**Background**
People with weak or paralysed thigh muscles can't trust the knee under load. A locked brace keeps them upright but makes them walk stiff-legged. A specialist maker, selling through orthopaedic dealers, needs a microprocessor-controlled knee-ankle-foot orthosis for the right leg. It supports the leg and brakes the knee step by step; the wearer supplies the movement. Dealers take the cast, fit the brace and service it. It is a premium product: function comes before cost.

**Goals**
- Carry a wearer of 110 kg.
- Brake the knee with 130 N m in stance, on stairs and slopes, and while sitting down.
- Let the shank swing freely at 400°/s.
- Bear 120 N m at the ankle's end stops.
- Bend at least 105° at the knee and 8° each way at the ankle.
- Run 18 hours on a charge.
- On a fault or a flat battery, leave the knee strongly resisted, never free.
- Let the dealer adjust the ankle with the brace assembled.

**Constraints**
- 400 a year, each fitted to one wearer's cast.
- Reference leg: knee axis 505 mm above the floor, ankle axis 92 mm above the sole, knee 100 mm wide.
- Mass at most 3 kg.
- At most 200 mm wide across the knee joints, to go under trousers.
- Worn in an ordinary shoe with its inlay removed; the heel may rise by 10 mm at most.
- Protected to IP22 (IEC 60529), for use from 0 to 40 °C.
- Must take the dealers' stock parts: 22 mm ankle bars held by two M6 screws 13 mm apart, 16 mm knee bars with M5 countersunk screws, and 50 mm straps.
- Charged from a USB-C lead.

# The design

## What the leg asks of the brace

The bones carry the wearer's weight. The brace carries the moments:

- Knee: 130 N m of braking.
- Ankle: 1100 N on the forefoot, 109 mm ahead of the ankle axis, gives 120 N m.

Across the knee I have 200 mm. The two joints stand 120 mm apart round a 100 mm knee, which leaves 80 mm for both. An outer unit 40 mm thick and an inner hinge of 14 mm use 54.

## The main choices

| Choice | Taken | Set aside |
|---|---|---|
| Carrying the moments | Metal inside a fitted plastic shell | Plastic alone: at a working stress of 15 MPa, 120 N m needs 8000 mm³ of section modulus. A strut 27 mm wide would be 66 mm thick. |
| Making the shells | Sintered from the scanned cast, with the metal's pockets built in | Carbon laminate is stronger, but is laid by hand for every wearer |
| Braking the knee | Straight hydraulic cylinder | Rotary vane: at 17 MPa and 20 mm width it needs about 28 mm outer radius on a 12 mm hub. That fits, but its flat edges and corners are hard to seal, and a leak lets the knee sag. |
| Ankle | One joint, outside | A second joint shares the load, but adds width beside the inner ankle bone |

The knee's inner side gets a free hinge that only guides.

## Metal for the moments, plastic for the fit

The shells are PA12. At 130 N m they still see up to 16 MPa in the thigh and 20 in the calf, over the 15 I work with, so both must be thickened there. In the thigh, a 5 mm plate of 7075 aluminium sits under the knee unit, and its rolled band runs round the back of the leg. In the calf, a milled 7075 anchor runs down inside the strut and is screwed to the 22 mm shin bar. At its lowest relief hole the anchor is 27.2 mm wide, less a 9 mm hole, and 5 mm thick. Its section modulus is 594 mm³, so 120 N m gives 200 MPa.

PA12 expands more than metal. At 40 °C the shell grows about 0.3 mm past each end of the calf's metal. The anchor and shin bar therefore lie in 0.5 mm of elastic adhesive, which shears instead of cracking.

## A cylinder on a 20 mm lever

The damper hangs from a pin 167 mm above the knee and pushes on a pin 22 mm behind it. At 38° of flexion the lever arm is 20 mm:

- Force: 130 N m / 0.020 m = 6.5 kN.
- Pressure on the 22 mm piston: 6500 / 380 = 17 MPa.
- A relief valve opens at 27 MPa, or 10.3 kN. The plain barrel (22 mm bore, 28 mm outside) then sees 27 × (14² + 11²) / (14² − 11²) = 114 MPa.

The direct lever has a price. Its arm shrinks to 14.5 mm at 60°, 7 mm at 80° and nothing at 96°. A linkage could hold the leverage further, but adds loaded pins and play inside the 40 mm unit. I keep the two pins, but both must move: the lever's to 18 mm behind the knee axis and 17 mm below it, the upper one 20 mm up. The arm then stays at 13.6 mm or more from 0° to 105°, above the 130 / 10.3 = 12.6 mm needed, but the stroke of 42 mm asks for a longer unit and accumulator.

As modelled, the stroke is 25.9 mm. The 10 mm rod displaces 2.0 cm³, which moves a 12 mm accumulator piston 18 mm. The accumulator has 7 mm in reserve and 8 mm for hot oil.

Two needle bearings carry the lever on the knee pin; lined bushes serve both damper eyes. At full extension the lever squeezes a rubber bumper, then lands on a metal ledge before the piston can reach the gland.

## Turning the valves against pressure

Each direction has its own rotary throttle, turned 100° by a 12 mm gearmotor with 100:1 reduction. At 900°/s, its speed without load, the full turn takes 0.11 s; under pressure it takes longer. The gears hold a setting without current, even an open one: the flexion passage also needs a spring-closed valve that only current holds open, with a fine bore past it, so that the wearer can still sit down when it shuts. It then draws current mainly in swing; its place in the longer damper is still to be found.

Cross holes bring pressure to both sides of each spool. I estimate under 0.02 N m for a centred spool at 17 MPa, and 0.044 N m for one lying against its bore. The motor gives 0.02 N m rated and 0.055 at stall. A floating coupler keeps motor misalignment off the spool, and a dowel in an arc gives the controller its home position.

In swing, 7 rad/s × 20 mm × 380 mm² is 53 cm³/s, or 11 m/s through a 2.5 mm port. I estimate 4 N m of remaining resistance. The moved pins lengthen the arm to 24 mm, which makes it 4 × (24 / 20)³ = 7 N m, and the spring-closed valve adds its share: the swing test must show whether the shank still moves freely.

## Ankle stops that can be set

A hardened stirrup turns in a titanium body between two sprung pins. Steel seizes on bare titanium, so the pins and the body's screws go in greased. At 10° a pin meets its adjusting screw and becomes the stop. Its contact lies 21 mm from the pivot: 120 / 0.021 = 5.7 kN. The 12 × 4 mm bush then sees 118 MPa, while it stands still.

The stirrup's leg sits in a slot of a 7075 foot plate, so the screws only hold it there. The sole is about 5 mm thick with this plate, under 3.5 mm of foam.

## What the main pieces are made of

| Pieces | Material | Process and what it asks |
|---|---|---|
| Three shells | PA12 | Sintered; each is different, and needs no tool |
| Liners, insole | Foam | Pressed in stock sizes |
| Housings, lever, damper block, calf anchor, foot plate | 7075 | Milled; inside corners to suit the cutter |
| Ankle body | Titanium grade 5 | Milled, more slowly than 7075 |
| Thigh anchor | 7075 | Cut from plate, band rolled |
| Calf adapter, rod eye | 42CrMo4 | Milled from tempered bar |
| Stirrup, shin bar | 420 stainless | Cut from plate, hardened, fitting edges ground |
| Rod, spools, stop pins | 420 stainless | Turned, hardened, ground |
| Hydraulic piston | Phosphor bronze | Turned |
| Front cover | PC-ABS | Injection moulded, with draft; lets the radio through |
| Keys, charging flap | Silicone | Pressed in a mould |

At 400 a year, milling and turning avoid forging and casting tools. Gearmotors, cell, needle bearings, lined bushes, seals, balls and standard screws are bought.

## Leads, assembly and service

All leads run inside the unit. The one to the damper has slack for its 11° swing. Strain gauges on the damper's top eye give the knee moment; two magnets in the lever give the angle.

The damper is assembled, filled under vacuum and set on a rig. It then goes with the lever between the housing halves. Anchors and bars are bonded into the shells. Three M5 screws hold the finished unit to the thigh and three to the calf, so the dealer can exchange it whole. Both ankle channels open from above.

## Against the brief

| Target | Verdict |
|---|---|
| 110 kg wearer | To be tested; the ankle is sized for 1100 N on the forefoot |
| 130 N m at the knee | To be tested up to 65°, where the relief valve still allows 10.3 kN × 12.9 mm = 133 N m; missed beyond: 72 N m at 80°, none at 96° |
| Free swing at 400°/s | To be tested |
| 120 N m at the ankle stops | To be tested; the ankle body's pocket for the shin bar may see 370 MPa, too near 7075's yield of about 500, so the body is of titanium grade 5, which yields at about 830 and adds less mass than steel |
| Knee 105°, ankle 8° | Met: 120° and 10°; from about 99° the thigh shell pushes the calf strap's webbing aside |
| 18 h on a charge | To be tested with a new cell, which gives 3.7 V × 1.9 Ah / 0.35 W = 20 h; missed once age or cold takes more than a tenth of its capacity. The cell must grow by about a quarter, for which only the longer unit has room; whether that also feeds the new valve is to be worked out |
| Resisted knee on a fault | Missed near 96°, where the damper has no lever arm, and wherever a drive dies with its valve open; otherwise to be tested, as a 0.47 F reserve parks the valves |
| Ankle set while assembled | Met: both adjusting screws end flush with their channels' open tops, and take a 5 mm key |
| Fitted to each cast, 400 a year | Met for the shells, which need no tools; the anchors are drawn for the reference leg only, and how their band and length follow another cast is to be worked out |
| 3 kg | To be weighed; the pieces add up to an estimated 2.8 kg, with 0.06 for having the ankle body in titanium instead of 7075; the longer unit adds an estimated 0.1, which leaves 0.1 kg for the new valve, the larger cell and the stiffer shells |
| 200 mm across the knee | Met: 174 mm |
| Ordinary shoe, heel rise of 10 mm | Heel met: about 5 + 3.5 = 8.5 mm; the shoe's width isn't shown, as the shell bulges up to 13.5 mm over the stirrup: to be tried, and the bulge cut if it doesn't go in |
| IP22, 0 to 40 °C | To be tested; the housing is open round the lever, so the boards are varnished, and any gap there that lets in a 12.5 mm ball must be screened; near 40 °C the heat limits may stiffen the knee even in plain walking |
| Stock bars, straps, USB-C | Met at the joints: pockets for 22 and 16 mm bars, M6 screws 13 mm apart, M5 countersunk, loops 51.5 mm wide inside, a 13 × 7 mm opening for the plug; a stock ankle bar needs three more holes, for the calf anchor, and each knee bar two, for the resin. At 120 N m the ankle bar's holes see about 310 MPa: its maker must say whether it bears that |
| Cost | Not costed |

Still open before release:

- The top of the thigh shell may give 9 mm at 130 N m. Its wall or the band must become stiffer.
- A spool lying against its bore at relief pressure would need 0.044 × 27 / 17 = 0.07 N m, more than the motor has. It must wait for the pressure to fall, unless it gets better balance or a stronger gearmotor, and one of these is needed.
- A long descent heats the damper by an estimated 22 W. At 55 or 65 °C the housing could burn numb skin, which bears 43 °C for hours but 48 °C for only about ten minutes. The controller therefore warns at 43 °C, and goes to high resistance at 48 °C or after five minutes above 43. This shortens descents: the damper takes up about 250 J/K, so without cooling 22 W bring it to 48 °C in 5 minutes from 20 °C, and in 1.5 from 40 °C. The limits can rise only if tests show that the housing stays cool enough. For long slopes in the heat the damper needs more cooling, or the housing a guard against touch.

## Where the knee can still let go

The model that follows doesn't have the moved pins with their longer unit, the spring-closed valve or the larger cell. How damper, valve and cell share that unit, and how much current the valve draws, has still to be worked out. All three hold up its release.

design.py (build123d, millimetres) builds the pieces and their assembly, and ends with product, the parts list, where each made piece names the folder of its shop programs. Its other words: bodies: what moves as one, the first standing still; joins: how the copies of a body hold; joints: a tree, each at 0 in the pose drawn; holds_by: the pair that keeps a setting, or hand, or load; stops: copies that meet at the end of a range; loops: pins that close a linkage; followers: pushed along until they touch; springs: their two ends; cables: drawn only; order: each copy with the way it comes from, and how far; show: about six seconds of the product at work; stands: false if it is held, hung or bolted down; mounted: what a wall, door or bench holds; bends: pressed aside as the other moves; in_place: wound, tied or threaded where it sits; carries: the load of its use; yearly: how many are made in a year; spec: the ratings, loads, sizes and flows of such a product; drives: what moves each axis. Part 1 of 4:

FILE: design.py
"""Microprocessor knee-ankle-foot orthosis, right leg: three shells, a hydraulic knee unit, a follower hinge and a double-action ankle."""
import math
from collections import namedtuple
from functools import cache

from build123d import *


# ---------------------------------------------------------------- axes (x forward, y toward the other leg)
KNEE_Z = 505
ANKLE_X, ANKLE_Z = -47, 92
UNIT_Y, FOLLOWER_Y, ANKLE_Y = -80, 60, -69  # middle of the unit, inner face of the follower, middle of the stirrup
SHANK_LEAN = 8
KNEE_RANGE, ANKLE_RANGE, VALVE_RANGE = 120, 10, 100

# ---------------------------------------------------------------- shells, sintered PA12 here
# The wearer's weight goes down the leg's bones. The brace bears the knee's and the ankle's moments, and PA12 is too weak for these,
# so the thigh anchor runs round the back of its shell, the calf anchor down the strut to the shin bar, and a plate under the foot.
# The thigh shell itself sees up to 16 MPa at the rated 130 N m, the calf shell 10 to 20.
# A cast is rows of (z, rear x, front x, outer y, inner y, skew, flatness of the inner front) on the shell's plain outside.
# A turn goes round it: 0 front, 90 outer side, 180 rear.
Cast = namedtuple("Cast", "rows fullness wall beads")
# A bead thickens the shell along a line of (turn, z, height, half width of its crown), and runs out over the width of its blend.
Bead = namedtuple("Bead", "line blend")
THIGH = Cast(
    ((505, -72, 84, -55, 52, 0.1, 0), (570, -80, 85, -55, 58.5, 0.1, 0), (610, -85, 86, -55, 60.5, 0.16, 0), (650, -88, 88, -55, 69, 0.24, 0),
     (700, -93, 92, -56.5, 81, 0.26, 0), (750, -98, 95, -65, 87, 0.26, 0), (800, -104, 96, -66, 89, 0.28, 0), (850, -107, 96, -66, 91, 0.28, 0)),
    2.5, 2.6,
    (Bead(((104, 659, 9.5, 26), (117, 658, 9.7, 25), (135, 653, 5.6, 20), (155, 648, 4.7, 16), (180, 644, 6, 12), (209, 639, 10, 12), (228, 634, 5.5, 3),
           (250, 624, 5, 2)), 16),  # band across the back; it is wider round the anchor
     Bead(((88, 690, 2.5, 8), (90, 765, 1.5, 6)), 20),  # spine above the unit
     Bead(((155, 600, 7, 1), (180, 604, 7, 1), (210, 600, 7, 1)), 15),  # flared lower edge
     Bead(((100, 669, 8, 12), (76, 673, 6, 12), (82, 635, 5.5, 17), (78, 565, 6, 11), (75, 545, 7, 12)), 11),  # over the anchor
     Bead(((276, 555, 10.5, 11), (276, 606, 7.5, 10)), 19)))  # over the follower's bar
CALF = Cast(
    ((120, -86, -2, -67, 6, 0, 0.75), (200, -94, 8, -64.5, 14, 0, 0.75), (270, -105, 20, -62.5, 28, 0, 0.75), (345, -112, 32, -60, 42, 0, 0.75),
     (400, -99, 41, -58, 55, 0, 0.75), (450, -90, 45, -57, 60, 0, 0.45), (505, -82, 46, -57, 60, 0, 0)),
    2.5, 3.5,
    (Bead(((88, 352, 8, 2), (60, 356, 8, 2), (30, 370, 8, 2), (0, 378, 8, 2), (-35, 378, 8, 2), (-60, 380, 8, 2)), 18),  # band across the shin
     Bead(((92.5, 120, 9.7, 9), (93, 190, 11.7, 9.5), (93, 235, 7.5, 10), (90, 280, 7, 13), (84, 340, 7, 16.5), (77, 385, 8.5, 18), (73, 420, 11.5, 17),
           (74, 462, 13, 15)), 14),  # spine of the strut, over the anchor
     Bead(((78, 413, 10.5, 9), (77, 425, 10, 11)), 9),  # blend round the adapter's tip
     Bead(((-20, 422, 3, 1), (0, 423, 3, 1), (20, 422, 3, 1)), 14),  # flared lip under the kneecap
     Bead(((-68, 452, 13, 5), (-70, 406, 17, 5)), 11), Bead(((-78, 452, 8.5, 5), (-81, 405, 11.5, 5)), 12)))  # over the follower's bar
THIGH_RIM = (
    (54, 560), (51, 590), (51, 645), (54, 720), (57, 772), (62, 797), (72, 816), (84, 826), (96, 828), (109, 824), (121, 812), (134, 799), (152, 794),
    (180, 795), (215, 792), (250, 791), (274, 787), (289, 776), (298, 752), (301, 690), (302, 635), (300, 592), (293, 567), (280, 559), (264, 559),
    (250, 563), (237, 572), (222, 586), (203, 600), (180, 605), (160, 603), (146, 597), (135, 594), (129, 606), (123, 630), (112, 629), (104, 602),
    (98, 572), (92, 546), (84, 530), (72, 526), (61, 535))
THIGH_LINER_RIM = (
    (49, 556), (46, 590), (46, 645), (49, 718), (52, 776), (57, 804), (70, 826), (88, 837), (108, 833), (124, 820), (136, 811), (155, 805), (180, 805),
    (215, 801), (250, 799), (275, 796), (291, 785), (302, 762), (306, 690), (308, 636), (306, 586), (300, 551), (289, 528), (277, 521), (262, 523),
    (246, 530), (232, 541), (216, 568), (198, 587), (178, 593), (158, 593), (143, 589), (131, 590), (125, 602), (119, 614), (112, 612), (106, 596),
    (100, 570), (94, 543), (85, 524), (71, 520), (57, 530))
CALF_RIM = (
    (0, 346), (20, 344), (39, 341), (54, 332), (64, 316), (69, 293), (71, 259), (70, 204), (68, 165), (68, 142), (76, 131), (92, 130), (107, 131),
    (111.5, 142), (110.5, 170), (110, 205), (112, 260), (116, 306), (122, 346), (123, 368), (127, 405), (126, 430), (120, 454), (109, 472), (95, 481),
    (78, 484), (66, 480), (57, 469), (47, 450), (32, 433), (14, 423), (0, 421), (-16, 423), (-32, 430), (-50, 441), (-66, 451.5), (-84, 452.5), (-94, 444),
    (-97, 422), (-98, 390), (-103, 345), (-105, 305), (-98, 281), (-82, 273), (-69, 281), (-63, 300), (-58, 323), (-42, 341), (-20, 345))
CALF_LINER_RIM = (
    (0, 338), (24, 335), (44, 327), (56, 312), (62, 290), (64, 255), (63, 203), (61, 165), (61, 146), (70, 141), (90, 142), (106, 142), (112, 150),
    (112, 175), (112, 205), (115, 260), (119, 306), (124, 346), (125, 368), (129, 405), (129, 432), (123, 459), (111, 479), (96, 488), (76, 491),
    (62, 486), (52, 474), (39, 454), (22, 437), (0, 430), (-22, 431), (-40, 437), (-48, 453), (-49, 473), (-55, 481), (-70, 484), (-84, 487), (-95, 483),
    (-100, 462), (-101, 425), (-102, 390), (-107, 345), (-110, 300), (-101, 272), (-80, 266), (-65, 275), (-57, 298), (-54, 321), (-40, 333), (-20, 337))
LINER = 4
THIGH_SEAM, CALF_SEAM = ((180, 630), (180, 770)), ((0, 340), (0, 430))  # each liner is two panels
BOND = 0.3  # resin round a bar or an anchor
# The calf anchor and the shin bar lie in a bed of elastic polyurethane adhesive: at 40 C the shell grows 0.3 mm past each end of the metal,
# and the bed shears with it. Pips on the pocket's floor, between the metal's holes, keep the bed's thickness; the floor's edge is chamfered to spare the skin
BED, BED_CHAMFER, PIP_D, PIP_PLAY = 0.5, 0.4, 6, 0.05

# The foot's outline, as (x, y) at the sole, at its widest and at the top, the wall there, and how far it bulges out over the stirrup at its widest.
# The bulge lets the ankle joint stand 5 mm clear of the ankle bone.
FOOT_LEVELS, BULGE, INNER_BULGE = (-1, 48, 88), (0.85, 1, 0.95), (0.1, 0.15, 0.4)
FOOT = (((-88, -23), (-99, -23), (-93, -22), 2.6, 0), ((-85, -38), (-95, -39), (-89, -40), 2.6, 0), ((-77, -51), (-83, -52), (-80, -52), 3, 4),
        ((-64, -59), (-68, -59), (-68, -59), 3, 13.5), ((-47, -63), (-47, -63), (-47, -63), 4, 12), ((-26, -66), (-26, -66), (-26, -66), 4.5, 8),
        ((2, -71), (2, -72), (2, -71), 5.5, 1), ((38, -76), (38, -79), (38, -77), 6, 0), ((81, -75), (81, -76), (81, -76), 2.5, 0),
        ((120, -65), (120, -66), (120, -66), 2.5, 0), ((143, -53), (144, -53), (144, -53), 2.5, 0), ((151, -38), (152, -38), (152, -38), 2.5, 0),
        ((142, -23), (143, -23), (143, -23), 2.5, 0), ((116, -10), (116, -9), (116, -9), 2.5, 0), ((76, -1), (76, 0), (76, 0), 2.5, 0),
        ((28, 4), (28, 9), (28, 8), 2.6, 0), ((-12, 9), (-12, 15), (-12, 13), 2.6, 0), ((-50, 10), (-50, 15), (-50, 14), 2.6, 0),
        ((-73, 4), (-79, 9), (-77, 8), 2.6, 0), ((-85, -8), (-94, -4), (-90, -5), 2.6, 0))
SOLE = ((-110, 0), (-40, 1.3), (40, 3.5), (70, 4.5), (100, 7), (135, 11), (170, 18))
# Under heel and arch the sole is 5 mm thick with its plate, and the toe flap 2.2 to 3, as a laminated one is, so that they fit a shoe.
FOOTBED = ((-110, 4.5), (-60, 5.9), (0, 7.6), (46, 8.9), (61, 9.3), (78, 8.4), (100, 9.4), (135, 13.2), (170, 20.1))
SOLE_PAD = ((50, -69), (22, 13), (1.5, 5))  # under the outer edge: centre, size, from z to z
# The top edge: x, and its height on the outer and on the inner side.
FOOT_RIM = ((-110, 82, 70), (-86, 79, 67), (-68, 74, 60), (-48, 73.5, 56), (-34, 73.5, 59), (-22, 76, 64), (0, 71, 58), (18, 59, 48), (31, 40, 32),
            (41, 20, 23), (55, 12, 15), (74, 9.6, 9.6), (100, 10.5, 10.5), (135, 14.3, 14.3), (170, 21.2, 21.2))
FOOT_SIDES = (-80, 20)
INSOLE = 3.5  # soft foam, which gives half under the wearer; it takes the place of the shoe's inlay
INSOLE_PADS = (((-12, 12, 7), (60, 36, 38)), ((46, -40, 9), (22, 16, 8.5)))  # arch and ball: centre and half sizes

# ---------------------------------------------------------------- straps
WEBBING, STRAP_W, LOOP_WIRE, LOOP_SPAN, LOOP_LONG = 1.5, 50, 3.5, 10, 55
FOLD_R = LOOP_WIRE / 2 + 0.1 + WEBBING / 2  # middle of the webbing round the wire
TAB_T, TAB_TIP, TAB_RETURN, TAB_TUCK, LONG_TAB, SHORT_TAB = WEBBING / 2, 10, 5.5, 2, 35, 19
TAB_R = LOOP_WIRE / 2 + 0.1 + TAB_T / 2
LOOP_Y = TAB_R + TAB_T / 2 - WEBBING
STRAP_TIP, SCREW_HOLE = (36, 15), 4.5  # the tip: radius and length
# A loop is butt welded shut in the tab's fold, off the middle of its bar, where the strap's 360 N bend it least; the hard-drawn wire sees 350 MPa
LOOP_BEND, LOOP_WELD = 4, 17.5
DOME_D, DOME_H, DOME_R = 18, 3.5, 12
DOME_SEAT = DOME_H - 1
DOME = ((DOME_D, 0), (DOME_D, 0.5), (9, DOME_H))
DOME_BORE = ((4.3, 0), (4.3, DOME_SEAT), (8, DOME_SEAT), (8, DOME_H))
# Each screw draws a flanged insert against the shell from the inside, so that the strap's 360 N can't rock it out
PAD_D, PAD_DEPTH, INSERT_D, INSERT_L, INSERT_SEAT, INSERT_FLANGE = 18, 14, 5, 3, 3.2, (12, 0.8)
# In a strap's frame the tab's screw is the origin, X runs along the shell, Y across the leg. The strap runs from its own screw at "fixed"
# round the circles of "way" (x, y, radius: + turns left), round the loop, and "back" to its tip. It drops by "fall" for each mm across.
Strap = namedtuple("Strap", "frame tab tab_turn loop_turn fixed way back fall")
UPPER_STRAP = Strap(Pos(12, -68.5, 752) * Rot(0, 6, 0), LONG_TAB, 0, 30, (8, 156), ((26, 132, -24), (40, 24, -14.5)), ((40, 24, 17), (53, 128, 0)), 0.17)
LOWER_STRAP = Strap(Pos(41, -53.5, 609), SHORT_TAB, -6, 35, (-11, 121), ((2, 105, -16),), ((22, 98.5, 0),), -0.045)
CALF_STRAP = Strap(Pos(-55, -59.5, 399) * Rot(-5, 180, 0), SHORT_TAB, 0, 55, (-30, 118), ((-14, 98, -20),), ((13, 84, 0),), -0.1)

# ---------------------------------------------------------------- holes
# kind: drill, ream, flat (a counterbore) or tap (threaded to "thread", drilled to "depth"); sink: diameter of the 90 degree lead-in or countersink.
POINT, JIG_POINT = math.tan(math.radians(20)), math.tan(math.radians(31))  # of a 140 and a 118 degree drill
Bore = namedtuple("Bore", "at along d depth kind sink pitch thread point", defaults=("drill", 0, 0, 0, POINT))
DOWN, UP = (0, 0, -1), (0, 0, 1)
M4_SINK, M5_SINK, M6_SINK = 9.4, 9.5, 11.5  # for ISO 14581 heads
MOTOR_SINK, BAR_SINK = 3.6, 10.4  # ISO 15065: these heads must lie flush, under the block and under the shells

# ---------------------------------------------------------------- knee unit: the knee axis is the origin, X forward, Y up, Z outward
FACE, SEAM, TRAY, BACK, FLOOR = 20, -6.5, -14, -20, -17.8
TOP_PIN, ROD_PIN = (3, 167), (-22, -2)
MOUNTS, MOUNT_SEAT = (((-17, 162.5), 12.2), ((22.5, 161), 10.2), ((22.5, 38), 10.2)), 13.6  # place and lead-in of each screw; the seat of their heads
# The outline where it is widest, and where its rounding meets the flat face.
GIRTH = (((-52.5, 30), (-36, 30)), ((-52.5, 62), (-36, 62)), ((-51, 105), (-35, 104)), ((-46.5, 143), (-32, 141)), ((-39, 168), (-27.5, 161)),
         ((-25, 181.5), (-19.5, 172)), ((-9, 186.5), (-6.5, 177)), ((4, 187), (4, 178)), ((17, 184), (15, 176)), ((34, 173.5), (29, 167)),
         ((48, 162.5), (38.5, 158)), ((56.5, 150), (43, 147)), ((60, 132), (44, 131)), ((61.5, 103), (44.5, 103)), ((60.5, 75), (44.5, 76)),
         ((57.5, 52), (44, 54)), ((49.5, 28), (41, 31)), ((37, -3.5), (31, -1)), ((29, -23), (24, -21)))
ROUNDING = 3.2  # the power by which the outline draws in toward the face
COVER_X, BACK_CHAMFER = 34, 3
FACETS = (((-9.5, 0), 180, 0.15), ((COVER_X, 0), 0, 0.31), ((31.5, 23), -19.5, 1.05))  # a point of its crease on the face, the way it falls, its slope
OUTER_EDGE = ((-56.5, 72, 0), (-6.5, -15.5, 12), (70, 4.5, 0), (70, 190, 0), (-56.5, 190, 0))
INNER_EDGE = (OUTER_EDGE[0], (-16, 47, 15), (-5.5, 32, 8), (-5.5, 20.5, 6), (-17.5, 9, 8), (-16.5, 2, 10), *OUTER_EDGE[1:])
COVER_EDGE = ((COVER_X, 190, 0), (COVER_X, 43, 14), (54, 25, 0), (75, 25, 0), (75, 190, 0))
COVER_GAP, COVER_WALL, COVER_DRAFT = 0.15, 2.6, 1
HUB_R, EAR_R, LEVER_HALF, CHEEK, WASHER_T, WASHER_D, WASHER_BORE = 13, 11, 12.45, 13, 0.5, 21, 10.2
FLEXED_PIN = Vector(*ROD_PIN).rotate(Axis.Z, -KNEE_RANGE)
STOP_X = round(FLEXED_PIN.X + EAR_R, 2)  # the lever's ear meets this rib at full flexion
# At full extension the lever's nose squeezes the bumper by a tenth, and then lies on a ledge beside it: 130 N m make 160 MPa there.
NOSE_Y, BUMPER_T, BUMPER_X, BUMPER_PROUD, LEDGE_Z, NOSE_ROOM = -3, 5, (17, 22), 0.5, 3, 25.5
BUMPER_SEAT = NOSE_Y + BUMPER_T - BUMPER_PROUD
CORNER = 3.2  # left by a 6 mm cutter
EYE_W, EYE_GAP = 11.9, 6.5
EYE_BUSH_L = 11.8  # the eyes' bushes come 12 +-0.25 long, and are faced to this before they are pressed in, so that they stay inside the eyes
OUTER_POCKETS = (  # outline and floor
    (((10, -25, 0), (NOSE_ROOM, -25, 0), (NOSE_ROOM, BUMPER_SEAT, 2.1), (10, BUMPER_SEAT, 0)), LEDGE_Z),
    (((-62, 51, 0), (-62, -25, 0), (NOSE_ROOM, -25, 0), (NOSE_ROOM, NOSE_Y, 2.1), (BUMPER_X[0], NOSE_Y, 0), (BUMPER_X[0], 5, 0), (STOP_X, 13, 0), (STOP_X, 31, 4),
      (17, 35, 3), (17, 43.5, 5), (28, 43.5, 5), (28, 20, CORNER), (34.5, 20, CORNER), (40, 38, 0), (40, 155, 0), (-32, 155, 5), (-36.5, 138, 30),
      (-40, 105, 100), (-41, 51, 0)), CHEEK),
    (((-11.5, 14, CORNER), (16, 14, CORNER), (16, 45, 4), (38, 45, 0), (38, 155, 0), (-11.5, 155, CORNER)), 18),
    (((-8, 14, 0), (0, 14, 0), (0, 155, 0), (-20.5, 155, CORNER), (-20.5, 22, 6), (-14, 14, CORNER)), 16.5),
    (((-12, 22, 0), (0, 22, 0), (0, 155, 0), (-30, 155, CORNER), (-30, 40, 8), (-20, 22, CORNER)), 15),
    (((-26, 45, 0), (-26, 155, 0), (-35.5, 155, CORNER), (-39.3, 140, 30), (-43.2, 105, 100), (-44.5, 45, 0)), 10),
    (((-26, 45, 0), (-26, 163, 0), (-35.5, 163, 8), (-43.2, 142, 30), (-47.6, 105, 100), (-49.3, 45, 0)), 0),
    (((-26, 45, 0), (-26, 150, 0), (-23.5, 150, 0), (-23.5, 169, 6), (-10, 169, 6), (-10, 150, 0), (15.5, 150, 0), (15.5, 179, 5), (4, 183, 20), (-21, 178, 15),
      (-35, 165, 20), (-41, 142, 30), (-45.5, 105, 100), (-47, 45, 0)), EYE_GAP),
    (((28, 9, CORNER), (37, 9, CORNER), (46, 33, 0), (47, 50, 0), (28, 50, 0)), EYE_GAP))
INNER_POCKET = ((-62, 68, 0), (-62, -25, 0), (24.2, -25, 0), (24.2, 2, 0), (34.5, 2, CORNER), (46.5, 29, 30), (55, 53, 60), (58, 76, 100), (59, 103, 100),
                (57.5, 132, 60), (54, 149, 10), (46, 159.5, 20), (32, 171, 30), (14, 181.5, CORNER), (14, 167, CORNER), (28.5, 167, 5.5), (28.5, 155, 5.5),
                (-23, 155, 5.5), (-23, 168.5, 5.5), (-8, 168.5, CORNER), (-8, 183, CORNER), (-23, 178.5, 18), (-37, 166, 20), (-43.5, 142, 30), (-48, 105, 100),
                (-49.5, 68, 0))
BOSS_D, POST_D, POSTS = 11, 8.5, ((41, 55), (39, 149))
SENSOR_POSTS, SENSOR_POST_D, SENSOR_Z = ((-0.5, 25), (13, 25)), 5, -16.5
PIN_D, PIN_HEAD, PIN_SEAT, CAP_SEAT, HEAD_H = 10, 13.8, 17.6, -17.8, 2
ROD_PIN_D, ROD_PIN_HEAD, ROD_PIN_SEAT, ROD_HEAD_H = 8, 9.5, 10.85, 1.5
NOTCH_IN = 0.5  # from the rim to the centre of a notch
RUN, PRESS = 0.03, 0.04  # a pin is this much under its bore, a bush this much over it; wrapped bushes and drawn cups really take their size from the bore
NOTCH_D, NOTCH_DEPTH, CENTRE_D, WRENCH_D = 1.5, 1, 2.5, 1.5
OUTER_BORES = (
    *(Bore((*p, FACE), DOWN, PIN_HEAD + 0.5, FACE - PIN_SEAT, "flat") for p in ((0, 0), TOP_PIN)),
    Bore((0, 0, PIN_SEAT), DOWN, PIN_D, 7, "ream", PIN_D + 0.6), Bore((*TOP_PIN, PIN_SEAT), DOWN, PIN_D, 13.5, "ream", PIN_D + 0.6),
    *(Bore((*p, FACE), DOWN, 9, FACE - MOUNT_SEAT, "flat", sink) for p, sink in MOUNTS),
    *(Bore((*p, MOUNT_SEAT), DOWN, 5.5, MOUNT_SEAT - SEAM + 1) for p, _ in MOUNTS))
INNER_BORES = (
    *(Bore((*p, BACK), UP, PIN_HEAD + 0.5, CAP_SEAT - BACK, "flat") for p in ((0, 0), TOP_PIN)),
    Bore((0, 0, -CHEEK), DOWN, PIN_D, 7.5, "ream", PIN_D + 0.6), Bore((*TOP_PIN, SEAM), DOWN, PIN_D, 14, "ream", PIN_D + 0.6),
    *(Bore((*p, SEAM), DOWN, 5.5, 14.5) for p, _ in MOUNTS),
    *(Bore((*p, SEAM), DOWN, 2.5, 7) for p in POSTS), *(Bore((*p, BACK), UP, 5, 8.5, "flat") for p in POSTS),
    *(Bore((*p, SENSOR_Z), DOWN, 2, 6, "tap", 0, 0.4, 4.5) for p in SENSOR_POSTS))
# The thigh anchor lies inside the shell, and three washers in the skin carry the housing
# Its rolled band takes the thigh's push from the back of the shell to the unit: 130 N m make 210 MPa
ANCHOR_T, ANCHOR_WASHER = 5, (6, 12, 1.5)
BAND_X, BAND_LOW, BAND_ROOT, BAND_TIP = -23.5, 129, 179, 147  # where it starts; its lower edge, above the calf strap's loop at full flexion; its upper edge at both ends
BAND_WAY, BAND_SLIDE = Vector(0, 0, -1).rotate(Axis.Y, -15), 12.5  # it comes out of its pocket along its tip, which has this room
BAND = ((0, -ANCHOR_T / 2, 0), (BAND_X, -45, 42.5), (-15.8, -78, 73), (-87.2, -94, 0))  # its middle, as (X, Z, radius)
THIGH_ANCHOR = ((BAND_X, BAND_LOW, 0), (3, BAND_LOW, 22), (15.5, 31, 6.5), (29.5, 31, 6.5), (26, 110, 200), (30, 168, 8), (3, BAND_ROOT, 12),
                (BAND_X, BAND_ROOT, 0))
THIGH_ANCHOR_BORES = tuple(Bore((*p, 0), DOWN, 5, ANCHOR_T + 3.5, "tap", 0, 0.8, ANCHOR_T + 2) for p, _ in MOUNTS)

# control strip, keys and charging flap, on the cover's front
STRIP_R, STRIP_APEX, STRIP_Y, STRIP_Z, STRIP_T = 310, 60.1, 102, -4, 1
STRIP_ENDS, STRIP_W, STRIP_PLAY = (-45, 36), 10, 0.25  # from its apex
KEY_OFFSET, KEY_SIZE, KEY_H, PLUNGER_D, PLUNGER_L = 26, (12, 5.5), 1.7, 3, 2.6
KEY_RIM, KEY_WEB, KEY_RIM_T, KEY_SEAT = 1.8, 0.8, 0.5, 0.4  # the strip clamps the rim; its free inner part is the key's spring
KEY_TILT = math.degrees(math.asin(KEY_OFFSET / STRIP_R))
LAMPS, LAMP_W, GUIDE_T, GUIDE_BAR, GUIDE_BACK = (9, 4.5, 0, -11), 2.4, 2, 2.1, 0.15  # the guide's bar is stuck to the back of the bowed strip
PORT_Y, PORT_SIZE, PORT_X, PORT_TILT, FLAP_SIZE, FLAP_T, FLAP_SEAM = 41, (13, 7), 53.1, 17.5, (21, 11), 1.2, 0.3
# A barbed peg keeps the open flap on the cover. It slides out 6 mm, so that the flap's plug is free before the barb is loaded
FLAP_GRIP, FLAP_PLUG, TETHER_AT, TETHER_D, TETHER_L, TETHER_HOLE, BARB_D = 0.5, 1.7, (9.4, 1.5), 2.4, 8, 2.6, 3.9
COVER_BOSS_D, COVER_PILOT = 5.2, 1.8
# The cover's gate lies on the inner half of its rim. A relief in the housing's rim, behind a lip, takes the vestige
GATE_AT, GATE_D, GATE_RELIEF, GATE_LIP = (59.6, 103), 1.4, (12, 0.8), 0.8  # the relief: diameter and depth

# boards, cell and vibration motor
MAIN_BOARD = ((35, 34, 1), (48.5, 34, 1), (48.5, 48, 1), (53, 53, 2), (55.8, 69, 5), (55.8, 135, 5), (52, 149, 5), (46, 155.5, 2), (35, 155.5, 1))
MAIN_T, BOARD_HOLE = 1, 2.4
SENSOR_BOARD = ((-4, 11.5, 3), (16.5, 11.5, 1), (16.5, 28.5, 1), (-4, 28.5, 1), (-4, 20.5, 2), (-14.3, 10.5, 1), (-9.6, 6, 1))
SENSOR_T = 0.8
MAIN_SOCKETS = {"cell": (39, 139.5), "servo": (46, 140), "sensor": (38.2, 41), "vibration": (38.2, 49.3)}
SENSOR_AT, SENSOR_SOCKET, SOCKET_H, SWITCH_X, USB_X = (-8.8, 11.3), (13, 17), 4.3, 54.2, 45.6
CELL_AT, CELL_SIZE = (44.5, 103), (20, 80, 10)
BUZZ_AT, BUZZ_SIZE = (33, 15), (10, 3)

# ---------------------------------------------------------------- lever and calf adapter: the unit's frame, leaning with the shank
EAR = tuple(round(v, 2) for v in Vector(*ROD_PIN).rotate(Axis.Z, SHANK_LEAN))[:2]
NOSE = tuple((*tuple(Vector(x, y).rotate(Axis.Z, SHANK_LEAN))[:2], r) for x, y, r in ((23, -10, 2), (23, NOSE_Y, 0.5), (12, NOSE_Y, 0)))
SHOULDER_Y, ARM_BACK = -21, -2
ARM = ((-25, SHOULDER_Y, 0), (-21.5, -35, 40), (-15.5, -61, 2), (-7.5, -67.5, 2), (7.5, -67.5, 2), (14.5, -61, 2), (20.3, -36, 10), (16.5, -12, CORNER))
WINDOW = ((-9.2, -24.5, CORNER), (-9.2, -56.5, CORNER), (8.5, -56.5, CORNER), (16, -37, 8), (14, -29, 6), (9, -24.5, CORNER))
RIDGE_Y, RIDGE_TURN, RIDGE_W, ROOF, WAIST_R = -14, 14, 2.5, 0.13, 8  # the shoulder's ridge; under it the arm falls away to both sides of its crest
HEAD_RECESS, EAR_BOSS_R, BOSS_NECK = 2, 8.5, 9
FORK_X, FORK_Y, FORK_HALF, FORK_MOUTH = -11.5, -17.6, 6.1, (-23, -20)  # its mouth is wider, for the rod eye at full flexion
NEEDLE, NEEDLE_SEAT, NEEDLE_PIN = (PIN_D + RUN, 14, 12), 13.975, 0.005  # HK1012 in an R6 seat, on a pin ground to h5: a pair bears 13 kN
# Two magnets of opposite poles pass the sensor at 23 and at 87 degrees, so that one of them is always within 9 mm of it
MAGNETS, MAGNET, MAGNET_SUNK = ((-13, 5), (-10.2, -9.5)), (6, 3), 1
SWIVEL_Z, SWIVEL_D, SWIVEL_L, SWIVEL_END = 5, 8, 50, -65.5
GRUB_Y, GRUB_D, GRUB_L = -17.8, 3, 6  # holds the swivel pin, from the inner face
LEVER_BORES = (
    Bore((0, 0, LEVER_HALF), DOWN, NEEDLE_SEAT, 27, "ream", NEEDLE[1] + 0.6),
    Bore((*EAR, LEVER_HALF), DOWN, ROD_PIN_HEAD + 0.7, LEVER_HALF - ROD_PIN_SEAT, "flat"), Bore((*EAR, ROD_PIN_SEAT), DOWN, ROD_PIN_D, 25.5, "ream", ROD_PIN_D + 0.6),
    Bore((*EAR, -LEVER_HALF), UP, ROD_PIN_HEAD + 0.7, LEVER_HALF - ROD_PIN_SEAT, "flat"),
    *(Bore((*p, -LEVER_HALF), UP, MAGNET[0] + 0.2, MAGNET[1] + MAGNET_SUNK, "flat") for p in MAGNETS),
    Bore((0, GRUB_Y, -LEVER_HALF), UP, GRUB_D + 0.2, 6), Bore((0, GRUB_Y, -LEVER_HALF), UP, GRUB_D, 16.5, "tap", 0, 0.5, 15),
    Bore((0, ARM[3][1], SWIVEL_Z), (0, 1, 0), SWIVEL_D, 53.5, "ream", SWIVEL_D + 0.6))
BARREL_D, BARREL_WAIST, COLLAR_L, BARREL_Y, BUSH_D, BUSH_L, BUSH_FLANGE = 14, 13, 5.5, (-25.55, -55.45), 10, 9, (12, 1)
SWIVEL_ROOM, ADAPTER_T = 1.1, 4.9  # under the lever's rails, so that the adapter turns 3 degrees each way
ADAPTER_Z = (ARM_BACK - SWIVEL_ROOM - ADAPTER_T, ARM_BACK - SWIVEL_ROOM)
ADAPTER_PAD, ADAPTER_EDGE, SCOOP, SCOOP_R, SCOOP_Y = (-69, -81, 0), 1.6, 1.5, 7.5, -89.4
ADAPTER = ((-15, BARREL_Y[0], 4), (-17, -42, 20), (-11.5, -76, 30), (-7.5, -96, 7.5), (7.5, -96, 7.5), (11.5, -76, 30), (17.5, -42, 20), (17.5, BARREL_Y[0], 4))
ADAPTER_SCREWS = ((-6, -75, ADAPTER_PAD[2]), (6, -75, ADAPTER_PAD[2]), (10.9, -36.5, ADAPTER_Z[1]))
ADAPTER_BORES = (*(Bore(p, DOWN, 5.3, 9, "drill", M5_SINK) for p in ADAPTER_SCREWS),
                 Bore((0, BARREL_Y[0], SWIVEL_Z), (0, -1, 0), BUSH_D, 32, "ream", BUSH_D + 0.6))

# ---------------------------------------------------------------- damper: the top pin is the origin, and a station is the way down from it
DAMPER_L = math.dist(TOP_PIN, ROD_PIN)
DAMPER_TILT = math.degrees(math.atan2(TOP_PIN[0] - ROD_PIN[0], TOP_PIN[1] - ROD_PIN[1]))
STROKE = DAMPER_L - (math.hypot(*TOP_PIN) - math.hypot(*ROD_PIN))
# 130 N m on the 20 mm lever at 38 degrees is 6.5 kN, or 17 MPa on the 22 mm piston. Each chamber empties through its throttle into the gallery and fills from it
# past a check ball. The lever arm is nil at 96 degrees, where the wearer sits. A throttle is shut to 8 degrees, meters the stance through a notch that deepens
# slowly (at 1 rad/s, 130 N m at 32 degrees and 35 at 60), and is open for the swing at 100, with about 4 N m left. The controller comes to each setting from
# the open side, so that the drive's play lies one way. The spool's cross holes bring the pressure to both sides, so that it turns under load.
# At 270 bar (10.3 kN) the relief valve lets the upper chamber into the gallery: the knee then yields at 149 N m at 60 degrees, 113 at 70 and 72 at 80.
CYLINDER_D, GLAND_D, GLAND_THREAD, BARREL_R, ROD_D, RELIEF_BAR = 22, 23, 25, 14, 10, 270
BLOCK_TOP, MOTOR_SEAT, HEAD_SEAT, GALLERY, CYLINDER_TOP, PORT_A, PORT_B, GLAND_TOP, VALVE_END, BLOCK_END = 36, 44, 50, 56, 62, 64, 103.5, 105.5, 112, 120
CYLINDER_END, GLAND_TAP, LEAD_IN = 102, 9.5, 0.4  # the lower ports open into the gland's wider bore, so that no seal passes over them
VALVE_X, VALVE_Z, VALVE_FRONT, VALVE_HALF, BLOCK_FILLET, PLUG_FLAT = 16.5, 6, 25, 12, 5.2, 5.2
# The accumulator holds 1.4 to 2.6 bar. The rod moves its piston 18 mm; 7 mm (0.8 ml) are left for cold and for loss, and 8 for heat.
# While the damper is filled, an M3 screw through the cap's vent holds the piston back at its mark; it comes out once the gallery plug is tight.
STORE_X, STORE_D, STORE_R, STORE_START, STORE_TOP, STORE_END, STORE_TAP, STORE_RESERVE, STORE_STROKE = -21.5, 12, 8.7, 50, 53, BLOCK_END, 8, 7, 33
# A spool is sealed on its 6 mm journal. The gallery pushes it out with 7 N, against a PTFE washer under the motors' plate.
PLATE_T, SPOOL_WASHER, PLATE_PLAY, PLATE_SCREWS = 1.5, (3.2, 7, 0.5), 0.2, ((7.8, 9.3), (7.8, -9.3))
PLATE_SEAT, TOWER = MOTOR_SEAT + PLATE_T, (4.5, 9, 6.6)  # the top eye stands on a tower between the plate's ears: its shoulders' x, its front's x, half its width
SPOOL_D, SPOOL_HEAD, SPOOL_NECK, SPOOL_LAND, SPOOL_TOP, JOURNAL_END = 6, 10, 3.5, 7, PLATE_SEAT + SPOOL_WASHER[2], 52.7
HEAD_PLAY, LAND_PLAY = 0.4, 0.008  # each spool is ground to suit its own bore, as measured after the last reaming
# A dowel in an arc of the head's rim ends the spool's travel both ways. At each start the controller turns it shut until the motor stalls, and counts from there.
# The two dowels go on into the motors' plate, and locate it to the spools' bores: one in a reamed hole, the other in a slot that points at the first.
# The arc's wall stays clear of the dowel by its play; only the arc's ends touch.
HOME_PIN, HOME_PROUD, HOME_R, HOME_TURNS, HOME_PLAY, HOME_SLOT = (2, 10), 1.2, 4.8, (135, 225), 0.15, 2.3
HOME_PINS = tuple((VALVE_X + HOME_R * math.cos(math.radians(a)), z + HOME_R * math.sin(math.radians(a))) for z, a in zip((VALVE_Z, -VALVE_Z), HOME_TURNS))
CHUTE_D, CHUTE_AT, CHUTE_TURN, CHUTE_L = 3, 2.8, 75, 8.5
# The first cross hole is open to the port up to 46 degrees, the second, beside the notch, from 23 to 77; the chute opens at 61.
# At 17 MPa a spool that lies against its bore then asks 0.044 N m at most (friction 0.15), and a centred one under 0.02; the motor stalls at 0.055.
BALANCE_HOLES = ((1.5, 180, 0.6), (1.2, 140, -1.2))  # diameter, turn, and way from the middle of the land toward the tip
METER_W, METER_OFF, METER_TURN = 0.4, 0.4, 243  # the notch's floor is as round as the spool, and lies this far off centre, toward that turn
MOTOR_SIZE, MOTOR_BOSS, MOTOR_SCREWS, SHAFT_D, SHAFT_FLAT, SHAFT_L = (12, 10, 29), 4, (4.5, -4.5), 3, 1, 5
# An Oldham coupler slides one way on the motor's flatted shaft and the other way in the spool's head, so that a motor off centre doesn't bind the spool.
COUPLER, COUPLER_CORNER, COUPLER_FLOAT, COUPLER_PLAY, POCKET_DEPTH = (5, 4.4, 3), 1, 0.25, 0.02, 3.3
# A check valve's plug tightens on the block, over an O-ring in a recess: 2 kN make 100 MPa in its neck. The lower check valve lies in a spot face.
PORT_D, PLUG_D, BALL_D, SEAT_D, CHECK_DEPTH, CHECK_L, CHECK_X, CHECK_SUNK, BALL_LIFT = 2.5, 4, 4, 3, 11, 5, 18.1, 2, 1.2
CHECK_THREAD, CHECK_PITCH, CHECK_HEAD, CHECK_RECESS, FINE_CORD = 6, 0.75, (9.5, 3.5), (8, 0.75, "flat"), 1
# The relief screw is set on a test rig, 105 bar a turn and 0.8 mm each way, and then locked; its O-ring sees only the gallery's pressure.
RELIEF_BORE, RELIEF_HEAD, RELIEF_GROOVE, RELIEF_L = (7, 4.5, "flat", 7.6), (-3.4, 1.6), (0.6, 0.87, 1.3), 8
RELIEF_X, RELIEF_AT, RELIEF_DEPTH, RELIEF_D, ROOF_Z = -6.5, 54, 18.5, 1.8, 7.5
BALL_DEPTH, RELIEF_BALL = (depth + (CHECK_THREAD - CHECK_PITCH - seat) / 2 * POINT - math.sqrt(BALL_D ** 2 - seat ** 2) / 2
                           for depth, seat in ((CHECK_DEPTH, SEAT_D), (RELIEF_DEPTH, RELIEF_D)))  # a ball's centre, under the block's face
CHECK_SPRING = (3.6, 0.2, 3.9)  # outside, wire, fitted length
RELIEF_SPRING = (5, 1, 8)
STORE_SPRING = (11.4, 1, 44)
SERVO_FLAT, SERVO_SCREWS, SERVO_T = -12, ((-8, -41), (0.5, -41)), 1
SERVO_BOARD = ((-28, -45, 1), (9, -45, 1), (9, -17, 1), (-28, -17, 2))
SERVO_SOCKETS = {"main": (-24, -30), "flexion": (-18, -30.5), "extension": (-12, -30.5), "gauge": (-21, -21)}
INTO_TOP, INTO_END, INTO_FRONT = (0, -1, 0), (0, 1, 0), (-1, 0, 0)
PORTS = ((PORT_A, VALVE_Z), (PORT_B, -VALVE_Z), (PORT_B, VALVE_Z))  # to the flexion valve, to the extension valve, from the lower check valve
# The ports in the cylinder's roof are drilled from the block's top end, and plugged there below the face on which the top eye's shim lies.
ROOF_PORTS, PLUG_SUNK = ((0, 8), (-6, ROOF_Z)), 0.5  # as (x, z): from the upper check valve, to the relief valve
BALL_VALVES = (((0, -GALLERY, BARREL_R), DOWN, CHECK_DEPTH, SEAT_D, 13.5), ((CHECK_X, CHECK_SUNK - VALVE_END, VALVE_Z), INTO_END, CHECK_DEPTH, SEAT_D, 20),
               ((RELIEF_X, -RELIEF_AT, -BARREL_R), UP, RELIEF_DEPTH, RELIEF_D, BARREL_R + ROOF_Z))  # mouth, way in, depth of the seat, its bore and that one's depth

BLOCK_BORES = (
    *(Bore((0, -BLOCK_END, 0), INTO_END, d, BLOCK_END - top, "flat") for d, top in ((CYLINDER_D, CYLINDER_TOP), (GLAND_D, CYLINDER_END))),
    Bore((0, -BLOCK_END, 0), INTO_END, GLAND_THREAD, GLAND_TAP, "tap", 0, 1, GLAND_TAP - 1.5),
    Bore((CHECK_X, -VALVE_END, VALVE_Z), INTO_END, CHECK_HEAD[0] + 0.3, CHECK_SUNK, "flat"),
    *(b for (at, along, seat, d, depth), (recess, screw_l) in zip(BALL_VALVES, ((CHECK_RECESS, CHECK_L), (CHECK_RECESS, CHECK_L), (RELIEF_BORE, RELIEF_L + 0.8)))
      for b in (Bore(at, along, *recess), Bore(at, along, CHECK_THREAD, seat, "tap", 0, CHECK_PITCH, screw_l + 1.2), Bore(at, along, d, depth))),
    Bore((STORE_X, -STORE_END, 0), INTO_END, STORE_D, STORE_END - STORE_TOP, "flat"), Bore((STORE_X, -STORE_END, 0), INTO_END, 14, STORE_TAP, "tap", 0, 1, STORE_TAP - 1.5),
    Bore((0, -BLOCK_TOP, 0), INTO_TOP, 8, 14, "tap", 0, 1.25, 12),
    *(Bore((VALVE_X, -PLATE_SEAT, z), INTO_TOP, SPOOL_HEAD, HEAD_SEAT - PLATE_SEAT, "flat") for z in (VALVE_Z, -VALVE_Z)),
    *(Bore((VALVE_X, -HEAD_SEAT, z), INTO_TOP, SPOOL_D, depth, "ream", SPOOL_D + 0.6) for z, depth in ((VALVE_Z, 42), (-VALVE_Z, 58.5))),
    *(Bore((x, -PLATE_SEAT, z), INTO_TOP, HOME_PIN[0], HOME_PIN[1] - HOME_PROUD + 0.6, "ream") for x, z in HOME_PINS),
    *(Bore((x, -PLATE_SEAT, z), INTO_TOP, 2.5, 6.2, "tap", 0, 0.45, 5.3) for x, z in PLATE_SCREWS),
    Bore((VALVE_FRONT, -GALLERY, 0), INTO_FRONT, 10, 12, "tap", 0, 1, 5.3), Bore((VALVE_FRONT, -GALLERY, 0), INTO_FRONT, 4, 43),
    *(Bore((VALVE_FRONT, -s, z), INTO_FRONT, d, depth) for s, z in PORTS for d, depth in ((PLUG_D, PLUG_D), (PORT_D, 18))),
    *(Bore((x, -BLOCK_TOP, z), INTO_TOP, d, depth) for x, z in ROOF_PORTS for d, depth in ((PLUG_D, PLUG_SUNK + PLUG_D), (PORT_D, CYLINDER_TOP - BLOCK_TOP + 0.5))),
    *(Bore((*p, SERVO_FLAT), UP, 2, 6, "tap", 0, 0.4, 4.8) for p in SERVO_SCREWS))
MOTOR_HOLES = tuple((VALVE_X + x, z) for z in (VALVE_Z, -VALVE_Z) for x in MOTOR_SCREWS)
PLATE_BORES = (*(Bore((VALVE_X, z, PLATE_T), DOWN, MOTOR_BOSS, 3.5, "ream") for z in (VALVE_Z, -VALVE_Z)),
               *(Bore((*p, PLATE_T), DOWN, HOME_PIN[0], 3.5, "ream") for p in HOME_PINS),
               *(Bore((*p, PLATE_T), DOWN, 1.8, 3, "drill", MOTOR_SINK) for p in MOTOR_HOLES))
SEAL_MOUTHS = (((0, -CYLINDER_END, 0), CYLINDER_D), ((0, GLAND_TAP - BLOCK_END, 0), GLAND_D), ((STORE_X, STORE_TAP - STORE_END, 0), STORE_D))  # 30 degree lead-ins
SHIM = (8, 14, 0.5)  # its thickness is picked so that the top eye, tightened, lines up with the block
TOP_EYE_R, TOP_EYE_BORE, TOP_SHANK, TOP_EYE_L, GAUGE_NECK, GAUGE_Y = 10, 12, 14, BLOCK_TOP - SHIM[2], 8, -15
GAUGE = (8, 5, 0.4)  # half a bridge on each side of the neck, so that the bending from the bush's friction cancels
ROD_EYE_R, ROD_EYE_BORE, ROD_SHANK, ROD_EYE_L = 8.5, 10, 11, 21
ROD_THREAD, ROD_PITCH, ROD_END, STUD_L = 7, 0.75, 7, 20
TOP_EYE_BORES = (Bore((0, 0, EYE_W / 2), DOWN, TOP_EYE_BORE, 14, "ream", TOP_EYE_BORE + 0.6), Bore((0, -TOP_EYE_L, 0), INTO_END, 8, 13, "tap", 0, 1.25, 11))
ROD_EYE_BORES = (Bore((0, 0, EYE_W / 2), DOWN, ROD_EYE_BORE, 14, "ream", ROD_EYE_BORE + 0.6),
                 Bore((0, ROD_EYE_L, 0), INTO_TOP, ROD_THREAD, ROD_END + 2.4, "tap", 0, ROD_PITCH, ROD_END + 1.2))
# The piston bears on the rod's collar, and the eye on its shoulder: the relief's 10.3 kN make 100 MPa on the bronze, and 300 on the 42CrMo4.
PISTON_L, ROD_COLLAR, OVERTRAVEL = 12, (14, 2), 1  # the collar stays clear of the gland when the lever is on its stop
ROD_FLATS = 12  # across two flats on the collar, for a thin spanner; they never reach a seal
ROD_GROUND = ROD_D - 0.02  # f7, for the wrapped bush
PISTON_TOP = GLAND_TOP - OVERTRAVEL - ROD_COLLAR[1] - PISTON_L
ROD_L = round(DAMPER_L - ROD_EYE_L - PISTON_TOP - PISTON_L, 2)  # between its shoulders
GLAND_L, GLAND_FLANGE, STORE_CAP_L, STORE_NOSE, STORE_PISTON_L = BLOCK_END - GLAND_TOP, 1.5, 5, 3, 8
ROD_BUSH, WIPER = (12, 6), (16, 3)  # the gland's guide bush and its wiper: outside and length
GROOVE_W, GROOVE_DEPTH, CORD = 2.4, 1.5, 1.8  # ISO 3601 groove for a 1.8 mm cord; 90 Shore rings on piston, gland and rod
PISTON_GROOVE, GLAND_GROOVE, ROD_GROOVE, STORE_GROOVE, SPOOL_GROOVE = 4.3, 1.4, 8, STORE_NOSE + 4.3, (4.6, 0.87, 1.3)
SEAL_RING = (10.2, 13.5, 1)  # DIN 7603, under the plug through which the oil is filled

# ---------------------------------------------------------------- follower: the knee axis is the origin, Z away from the leg
DISC_R, RING_T, FOLLOWER_T, COLLAR_T, FLANGE_D, FLANGE_T, FOLLOWER_HUB, RING_BORE = 18, 7, 14, 1, 32, 2, 14, 16
SHANK_W, SHANK_STEP, SHANK_END, SHANK_TIP_T, BAR_START, BAR_SCREWS = 21, 22, 53, 9, 27, (33, 46)
UPPER_X, LOWER_X = SHANK_W / 2 - DISC_R, DISC_R - SHANK_W / 2  # each shank is flush with the front of its disc
BAR_W, BAR_T, BAR_END, BAR_CORNER, BAR_KEYS = 16, 4, 103, 3, (78, 93)  # 16 mm system bar; the resin fills the keys' holes
RECESS = FLANGE_T + WASHER_T + 0.05
UPPER_TAPS, LOWER_TAPS = (tuple(Bore((x, y, BAR_T), UP, 5, 14, "tap", 0, 0.8, 12) for y in BAR_SCREWS) for x in (UPPER_X, LOWER_X))
UPPER_BORES = (*UPPER_TAPS, Bore((0, 0, FLANGE_T), UP, 10, 16.5, "tap", 0, 1, 14.5))
LOWER_BORES = (*LOWER_TAPS, Bore((0, 0, 0), UP, FLANGE_D + 0.4, RECESS, "flat"), Bore((0, 0, RECESS), UP, RING_BORE, 6.5, "ream", RING_BORE + 0.6))
BAR_BORES = (*(Bore((0, y, 0), UP, 5.3, 6, "drill", BAR_SINK) for y in BAR_SCREWS), *(Bore((0, y, 0), UP, 7, 6) for y in BAR_KEYS))

# ---------------------------------------------------------------- ankle: its pivot is the origin, X forward, Y up, Z outward
CHANNEL_X, CHANNEL_TILT, CHANNEL_TOP, CHANNEL_FLOOR, ANKLE_HALF, ANKLE_BOTTOM, ANKLE_CORNER, ANKLE_EDGE = 20.3, 5, 48.5, 12, 8, -16, 16, 7.5
NOTCH_W, NOTCH_Y, FLUTE_R, FLUTE_DEPTH, FLUTE_BEND, POCKET_R, POCKET_BEVEL = 31, 45, 2, 1.8, 14.3, 2.6, 2.2
SHIN_W, SHIN_T, SHIN_Y, SHIN_FACE, SHIN_SCREWS = 22, 5, (18, 103), 4, (24.5, 37.5)  # 22 mm system bar
# At the stop the bar presses on the walls of its pocket, and each wall rises from a round relief in the pocket's floor
POCKET_HALF, POCKET_RELIEF = SHIN_W / 2 + RUN, 2.5
POCKET_RELIEF_ENDS = tuple((side * (POCKET_HALF - POCKET_RELIEF), SHIN_Y[0] + BAR_CORNER, SHIN_FACE - SHIN_T) for side in (1, -1))
LAP_SCREWS = (57, 76, 95)  # to the calf anchor
SLOT_W, SLOT_R, SLOT_Y = 5.1, 40, -27.5
JOINT_D, JOINT_HEAD, NUT_HEAD, JOINT_SEAT = 12, 21, 17, 6.5
STOP_PIN_D, COLLAR_D, COLLAR_H, STEM_D, ADJUSTER = 6, 8.6, 1.5, 5, (10, 1, 8)
ANKLE_SPRING = (8.6, 1.5, 27)
ADJUSTER_AT = CHANNEL_FLOOR + COLLAR_H + ANKLE_SPRING[2]
# The wearer's 1100 N at the front edge of the foot plate are 120 N m at the stop, or 5.7 kN in a pin: 118 MPa on the bush, which then stands still.
# The pin's flat end bears on the stirrup's crowned shoulder along a line, with 1.6 GPa; the hardened steel yields at 2.3.
ANKLE_MOMENT, PIN_TIP, CROWN_R, CROWN_IN = 120, 3, 20, 2.5  # the line starts this far inward of the pin's axis, and lies 0.9 beyond it at the stop
CROWN = Vector(CHANNEL_X, 0) + Vector(-CROWN_IN, -PIN_TIP - CROWN_R).rotate(Axis.Z, -CHANNEL_TILT)
PIN_TRAVEL = round((CROWN.rotate(Axis.Z, ANKLE_RANGE) - CROWN).rotate(Axis.Z, CHANNEL_TILT).Y, 2)
CHANNELS = tuple(Pos(side * CHANNEL_X, 0) * Rot(0, 0, -side * CHANNEL_TILT) * Rot(-90, 0, 0) for side in (1, -1))  # Z up the channel
ANKLE_BORES = (
    Bore((0, 0, ANKLE_HALF), DOWN, JOINT_HEAD + 0.4, ANKLE_HALF - JOINT_SEAT, "flat"), Bore((0, 0, -ANKLE_HALF), UP, NUT_HEAD + 0.4, ANKLE_HALF - JOINT_SEAT, "flat"),
    Bore((0, 0, JOINT_SEAT), DOWN, JOINT_D, 16, "ream", JOINT_D + 0.6),
    *(Bore((0, y, SHIN_FACE - SHIN_T), DOWN, 6, 11, "tap", 0, 1, 9.2) for y in SHIN_SCREWS))
CHANNEL_BORES = tuple(
    Bore(tuple((c * Pos(0, 0, CHANNEL_TOP)).position), tuple(-Plane(c).z_dir), *sizes)
    for c in CHANNELS for sizes in ((ADJUSTER[0], CHANNEL_TOP - CHANNEL_FLOOR, "tap", 0, ADJUSTER[1], 15.5, JIG_POINT), (STOP_PIN_D + 0.1, CHANNEL_TOP + 6)))
COLLAR_AT = CHANNEL_FLOOR - (ADJUSTER[0] - ADJUSTER[1] - COLLAR_D) / 2 * JIG_POINT  # the collar's rim rests in the drill's cone
SHIN_BORES = tuple(Bore((0, y, SHIN_T), DOWN, d, 7, "drill", sink) for places, d, sink in ((SHIN_SCREWS, 6.4, M6_SINK), (LAP_SCREWS, 5.1, BAR_SINK)) for y in places)
STIRRUP_T, STIRRUP_R, STIRRUP_BORE, STIRRUP_SHOULDER, SHOULDER_END = 4, 12, 14, 24.5, -10
LEG_W, LEG_Y, STIRRUP_SCREWS, STIRRUP_SEAT = 24, (-27, -76), (-35, -52), -8.2  # the leg lies in the foot plate's slot, and is screwed to it from the inside
STIRRUP_TAPER = ((17, -17, 6), (LEG_W / 2, LEG_Y[0] + 1.5, 6), (LEG_W / 2, LEG_Y[1], 1))
STIRRUP_BORES = (Bore((0, 0, STIRRUP_T / 2), DOWN, STIRRUP_BORE, 6, "ream", STIRRUP_BORE + 0.5),
                 *(Bore((0, y, -STIRRUP_T / 2), UP, 4, 7, "tap", 0, 0.7, 5.5) for y in STIRRUP_SCREWS))

# ---------------------------------------------------------------- frames
UNIT = Plane(origin=(0, UNIT_Y, KNEE_Z), x_dir=(1, 0, 0), z_dir=(0, -1, 0)).location
ANCHOR = UNIT * Pos(0, 0, BACK - ANCHOR_WASHER[2])
LEVER = UNIT * Rot(0, 0, -SHANK_LEAN)
DAMPER = UNIT * Pos(*TOP_PIN) * Rot(0, 0, -DAMPER_TILT)
UPPER = Plane(origin=(0, FOLLOWER_Y, KNEE_Z), x_dir=(-1, 0, 0), z_dir=(0, 1, 0)).location
LOWER = UPPER * Rot(0, 0, 180 + SHANK_LEAN)
ANKLE = Plane(origin=(ANKLE_X, ANKLE_Y, ANKLE_Z), x_dir=(1, 0, 0), z_dir=(0, -1, 0)).location
BAR_PLACES = (UPPER * Pos(UPPER_X, 0), LOWER * Pos(LOWER_X, 0))
FLIP = Rot(180, 0, 0)

# ---------------------------------------------------------------- calf anchor: its back lies flush with the inside of the strut, Y up, Z outward
# A pad comes through the skin to the adapter, and the tail laps the shin bar. The rated moments put 160 to 240 MPa into it
TAIL_T, TAIL_START, TAIL_TILT, PAD_R, PLINTH = 5, 50, 1.6, 5.3, 1
LAP_END, LAP_RUNOUT = SHIN_Y[1] - TAIL_START, 6  # under the bar's end the lap runs out into the tail with this radius
TAIL = ANKLE * Pos(0, TAIL_START, SHIN_FACE - SHIN_T - TAIL_T) * Rot(-TAIL_TILT, 0, 0)
TAIL_OUTLINE = ((-SHIN_W / 2, 0, 3), (SHIN_W / 2, 0, 3), (15, 45, 60), (19, 138, 300), (28, 188, 200), (44, 233, 200), (56, 272, 100), (60.5, 333, 7),
                (46, 333, 7), (23, 294, 15), (20, 272, 60), (9, 233, 200), (-5, 193, 200), (-SHIN_W / 2, 138, 300))
TAIL_KEYS = tuple(Bore((x, y, TAIL_T), DOWN, d, TAIL_T + 0.5, "flat") for x, y, d in (  # the resin fills them
    (2.5, 72, 9), (3, 93, 10), (3.5, 114, 11), (4, 136, 12), (7, 158, 13), (10.5, 180, 14), (16, 203, 14), (24, 226, 14), (31, 249, 14)))
PAD_TOP, LAP = (Plane(TAIL.inverse() * frame) for frame in (LEVER * Pos(0, 0, ADAPTER_Z[0]), ANKLE * Pos(0, 0, SHIN_FACE - SHIN_T)))
CALF_ANCHOR_BORES = tuple(Bore(tuple(plane.from_local_coords(p[:2])), tuple(-plane.z_dir), 5, depth, "tap", 0, 0.8, thread)
                          for plane, places, depth, thread in ((PAD_TOP, ADAPTER_SCREWS, 14.5, 12.5), (LAP, [(0, y) for y in LAP_SCREWS], 10, 8.2)) for p in places)

# ---------------------------------------------------------------- foot plate: X forward along its underside, Z up
# Its wall carries the ankle's moment from the stirrup to the ball: 120 N m make 230 MPa
FOOT_PLATE = Pos(0, 0, 3.5) * Rot(0, -1.6, 0)
TREAD_T, TREAD_LIFT, WALL_T, WALL_FILLET, WALL_TOP, WALL = 4, 4.3, 4, 5, 62, Pos(0, -69.4) * Rot(0, 0, -6)  # the wall's outer face
TREAD_ENDS, SEAT_LOW = (-64, 61), 10
TREAD = ((*tuple((WALL * Pos(TREAD_ENDS[0], 0)).position)[:2], 0), (*tuple((WALL * Pos(TREAD_ENDS[1] + 0.3, 0)).position)[:2], 8), (TREAD_ENDS[1], -26, 14),
         (15, -34, 60), (TREAD_ENDS[0] + 0.4, -26, 14))
WALL_SIDE = ((TREAD_ENDS[0] - 5, 0, 0), (TREAD_ENDS[1] + 5, 0, 0), (TREAD_ENDS[1] + 5, TREAD_T, 0), (59, TREAD_T, 0), (46, 10.5, 20), (30, 20, 0), (-12, 39, 20),
             (-19, WALL_TOP, 5), (TREAD_ENDS[0] - 5, WALL_TOP, 0))
LEG_SEAT = Plane(FOOT_PLATE.inverse() * ANKLE)
# At the stop the leg presses with 2.8 kN, its tip on the slot's rear land and its top on the front one. Each land rises from a round relief in the slot's floor,
# which sees up to 270 MPa at 120 N m if the screws take no share, and 140 at the 60 N m of a step.
SLOT_RELIEF, SEAT_BACK = 2, (WALL * Pos(-68, WALL_T)).position
SEAT_PAD = ((SEAT_BACK.X, ANKLE_Y + STIRRUP_T / 2, 0), (-61, ANKLE_Y - STIRRUP_T / 2, 0), (-22, ANKLE_Y - STIRRUP_T / 2, 0),
            *((*tuple((WALL * Pos(x, y)).position)[:2], r) for x, y, r in ((-14.5, 0, 12), (-10, 0, 0), (-10, WALL_T, 0))), (SEAT_BACK.X, SEAT_BACK.Y, 0))
FOOT_PLATE_BORES = tuple(Bore(tuple(LEG_SEAT.from_local_coords((0, y, STIRRUP_SEAT - 1))), tuple(LEG_SEAT.z_dir), 4.3, 9, "drill", M4_SINK + 2) for y in STIRRUP_SCREWS)


def station(s, x=0, z=0):
    """A place in the damper, with Z pointing down its axis."""
    return DAMPER * Pos(x, -s, z) * Rot(90, 0, 0)


# ================================================================ sketches and features that many pieces share
def rounded(corners, plane=Plane.XY):
    """A polygon of (x, y, corner radius)."""
    with BuildSketch() as sketch:
        Polygon(*(c[:2] for c in corners), align=None)
        for x, y, radius in corners:
            if radius:
                fillet(sketch.vertices().sort_by_distance((x, y, 0))[0], radius)
    face = sketch.face()
    return plane * (face if face.normal_at().Z > 0 else -face)


def level(z):
    return Plane.XY.offset(z)


def half_section(profile, bore=()):
    """The half section of a turned piece from its outside and its bore, both as (diameter, z) from the lower end."""
    inside = bore or ((0, profile[0][1]), (0, profile[-1][1]))
    return rounded([(d / 2, z, 0) for d, z in (*profile, *reversed(inside))], Plane.XZ)


def drill(bores):
    """Cuts the holes in the piece that is being built. Threads are plain, at the major diameter."""
    for b in bores:
        core = b.d - b.pitch
        wall = [(b.d, 0), (b.d, b.thread), (core, b.thread), (core, b.depth)] if b.kind == "tap" else [(b.d, 0), (b.d, b.depth)]
        if b.sink:
            wall[:1] = [(b.sink, 0), (b.d, (b.sink - b.d) / 2)]
        tip = b.depth + (0 if b.kind == "flat" or core > 20 else core / 2 * b.point)
        plane = Plane(origin=b.at, z_dir=b.along)
        revolve(plane * half_section(wall, ((0, 0), (0, tip))), Axis(b.at, b.along), mode=Mode.SUBTRACT)
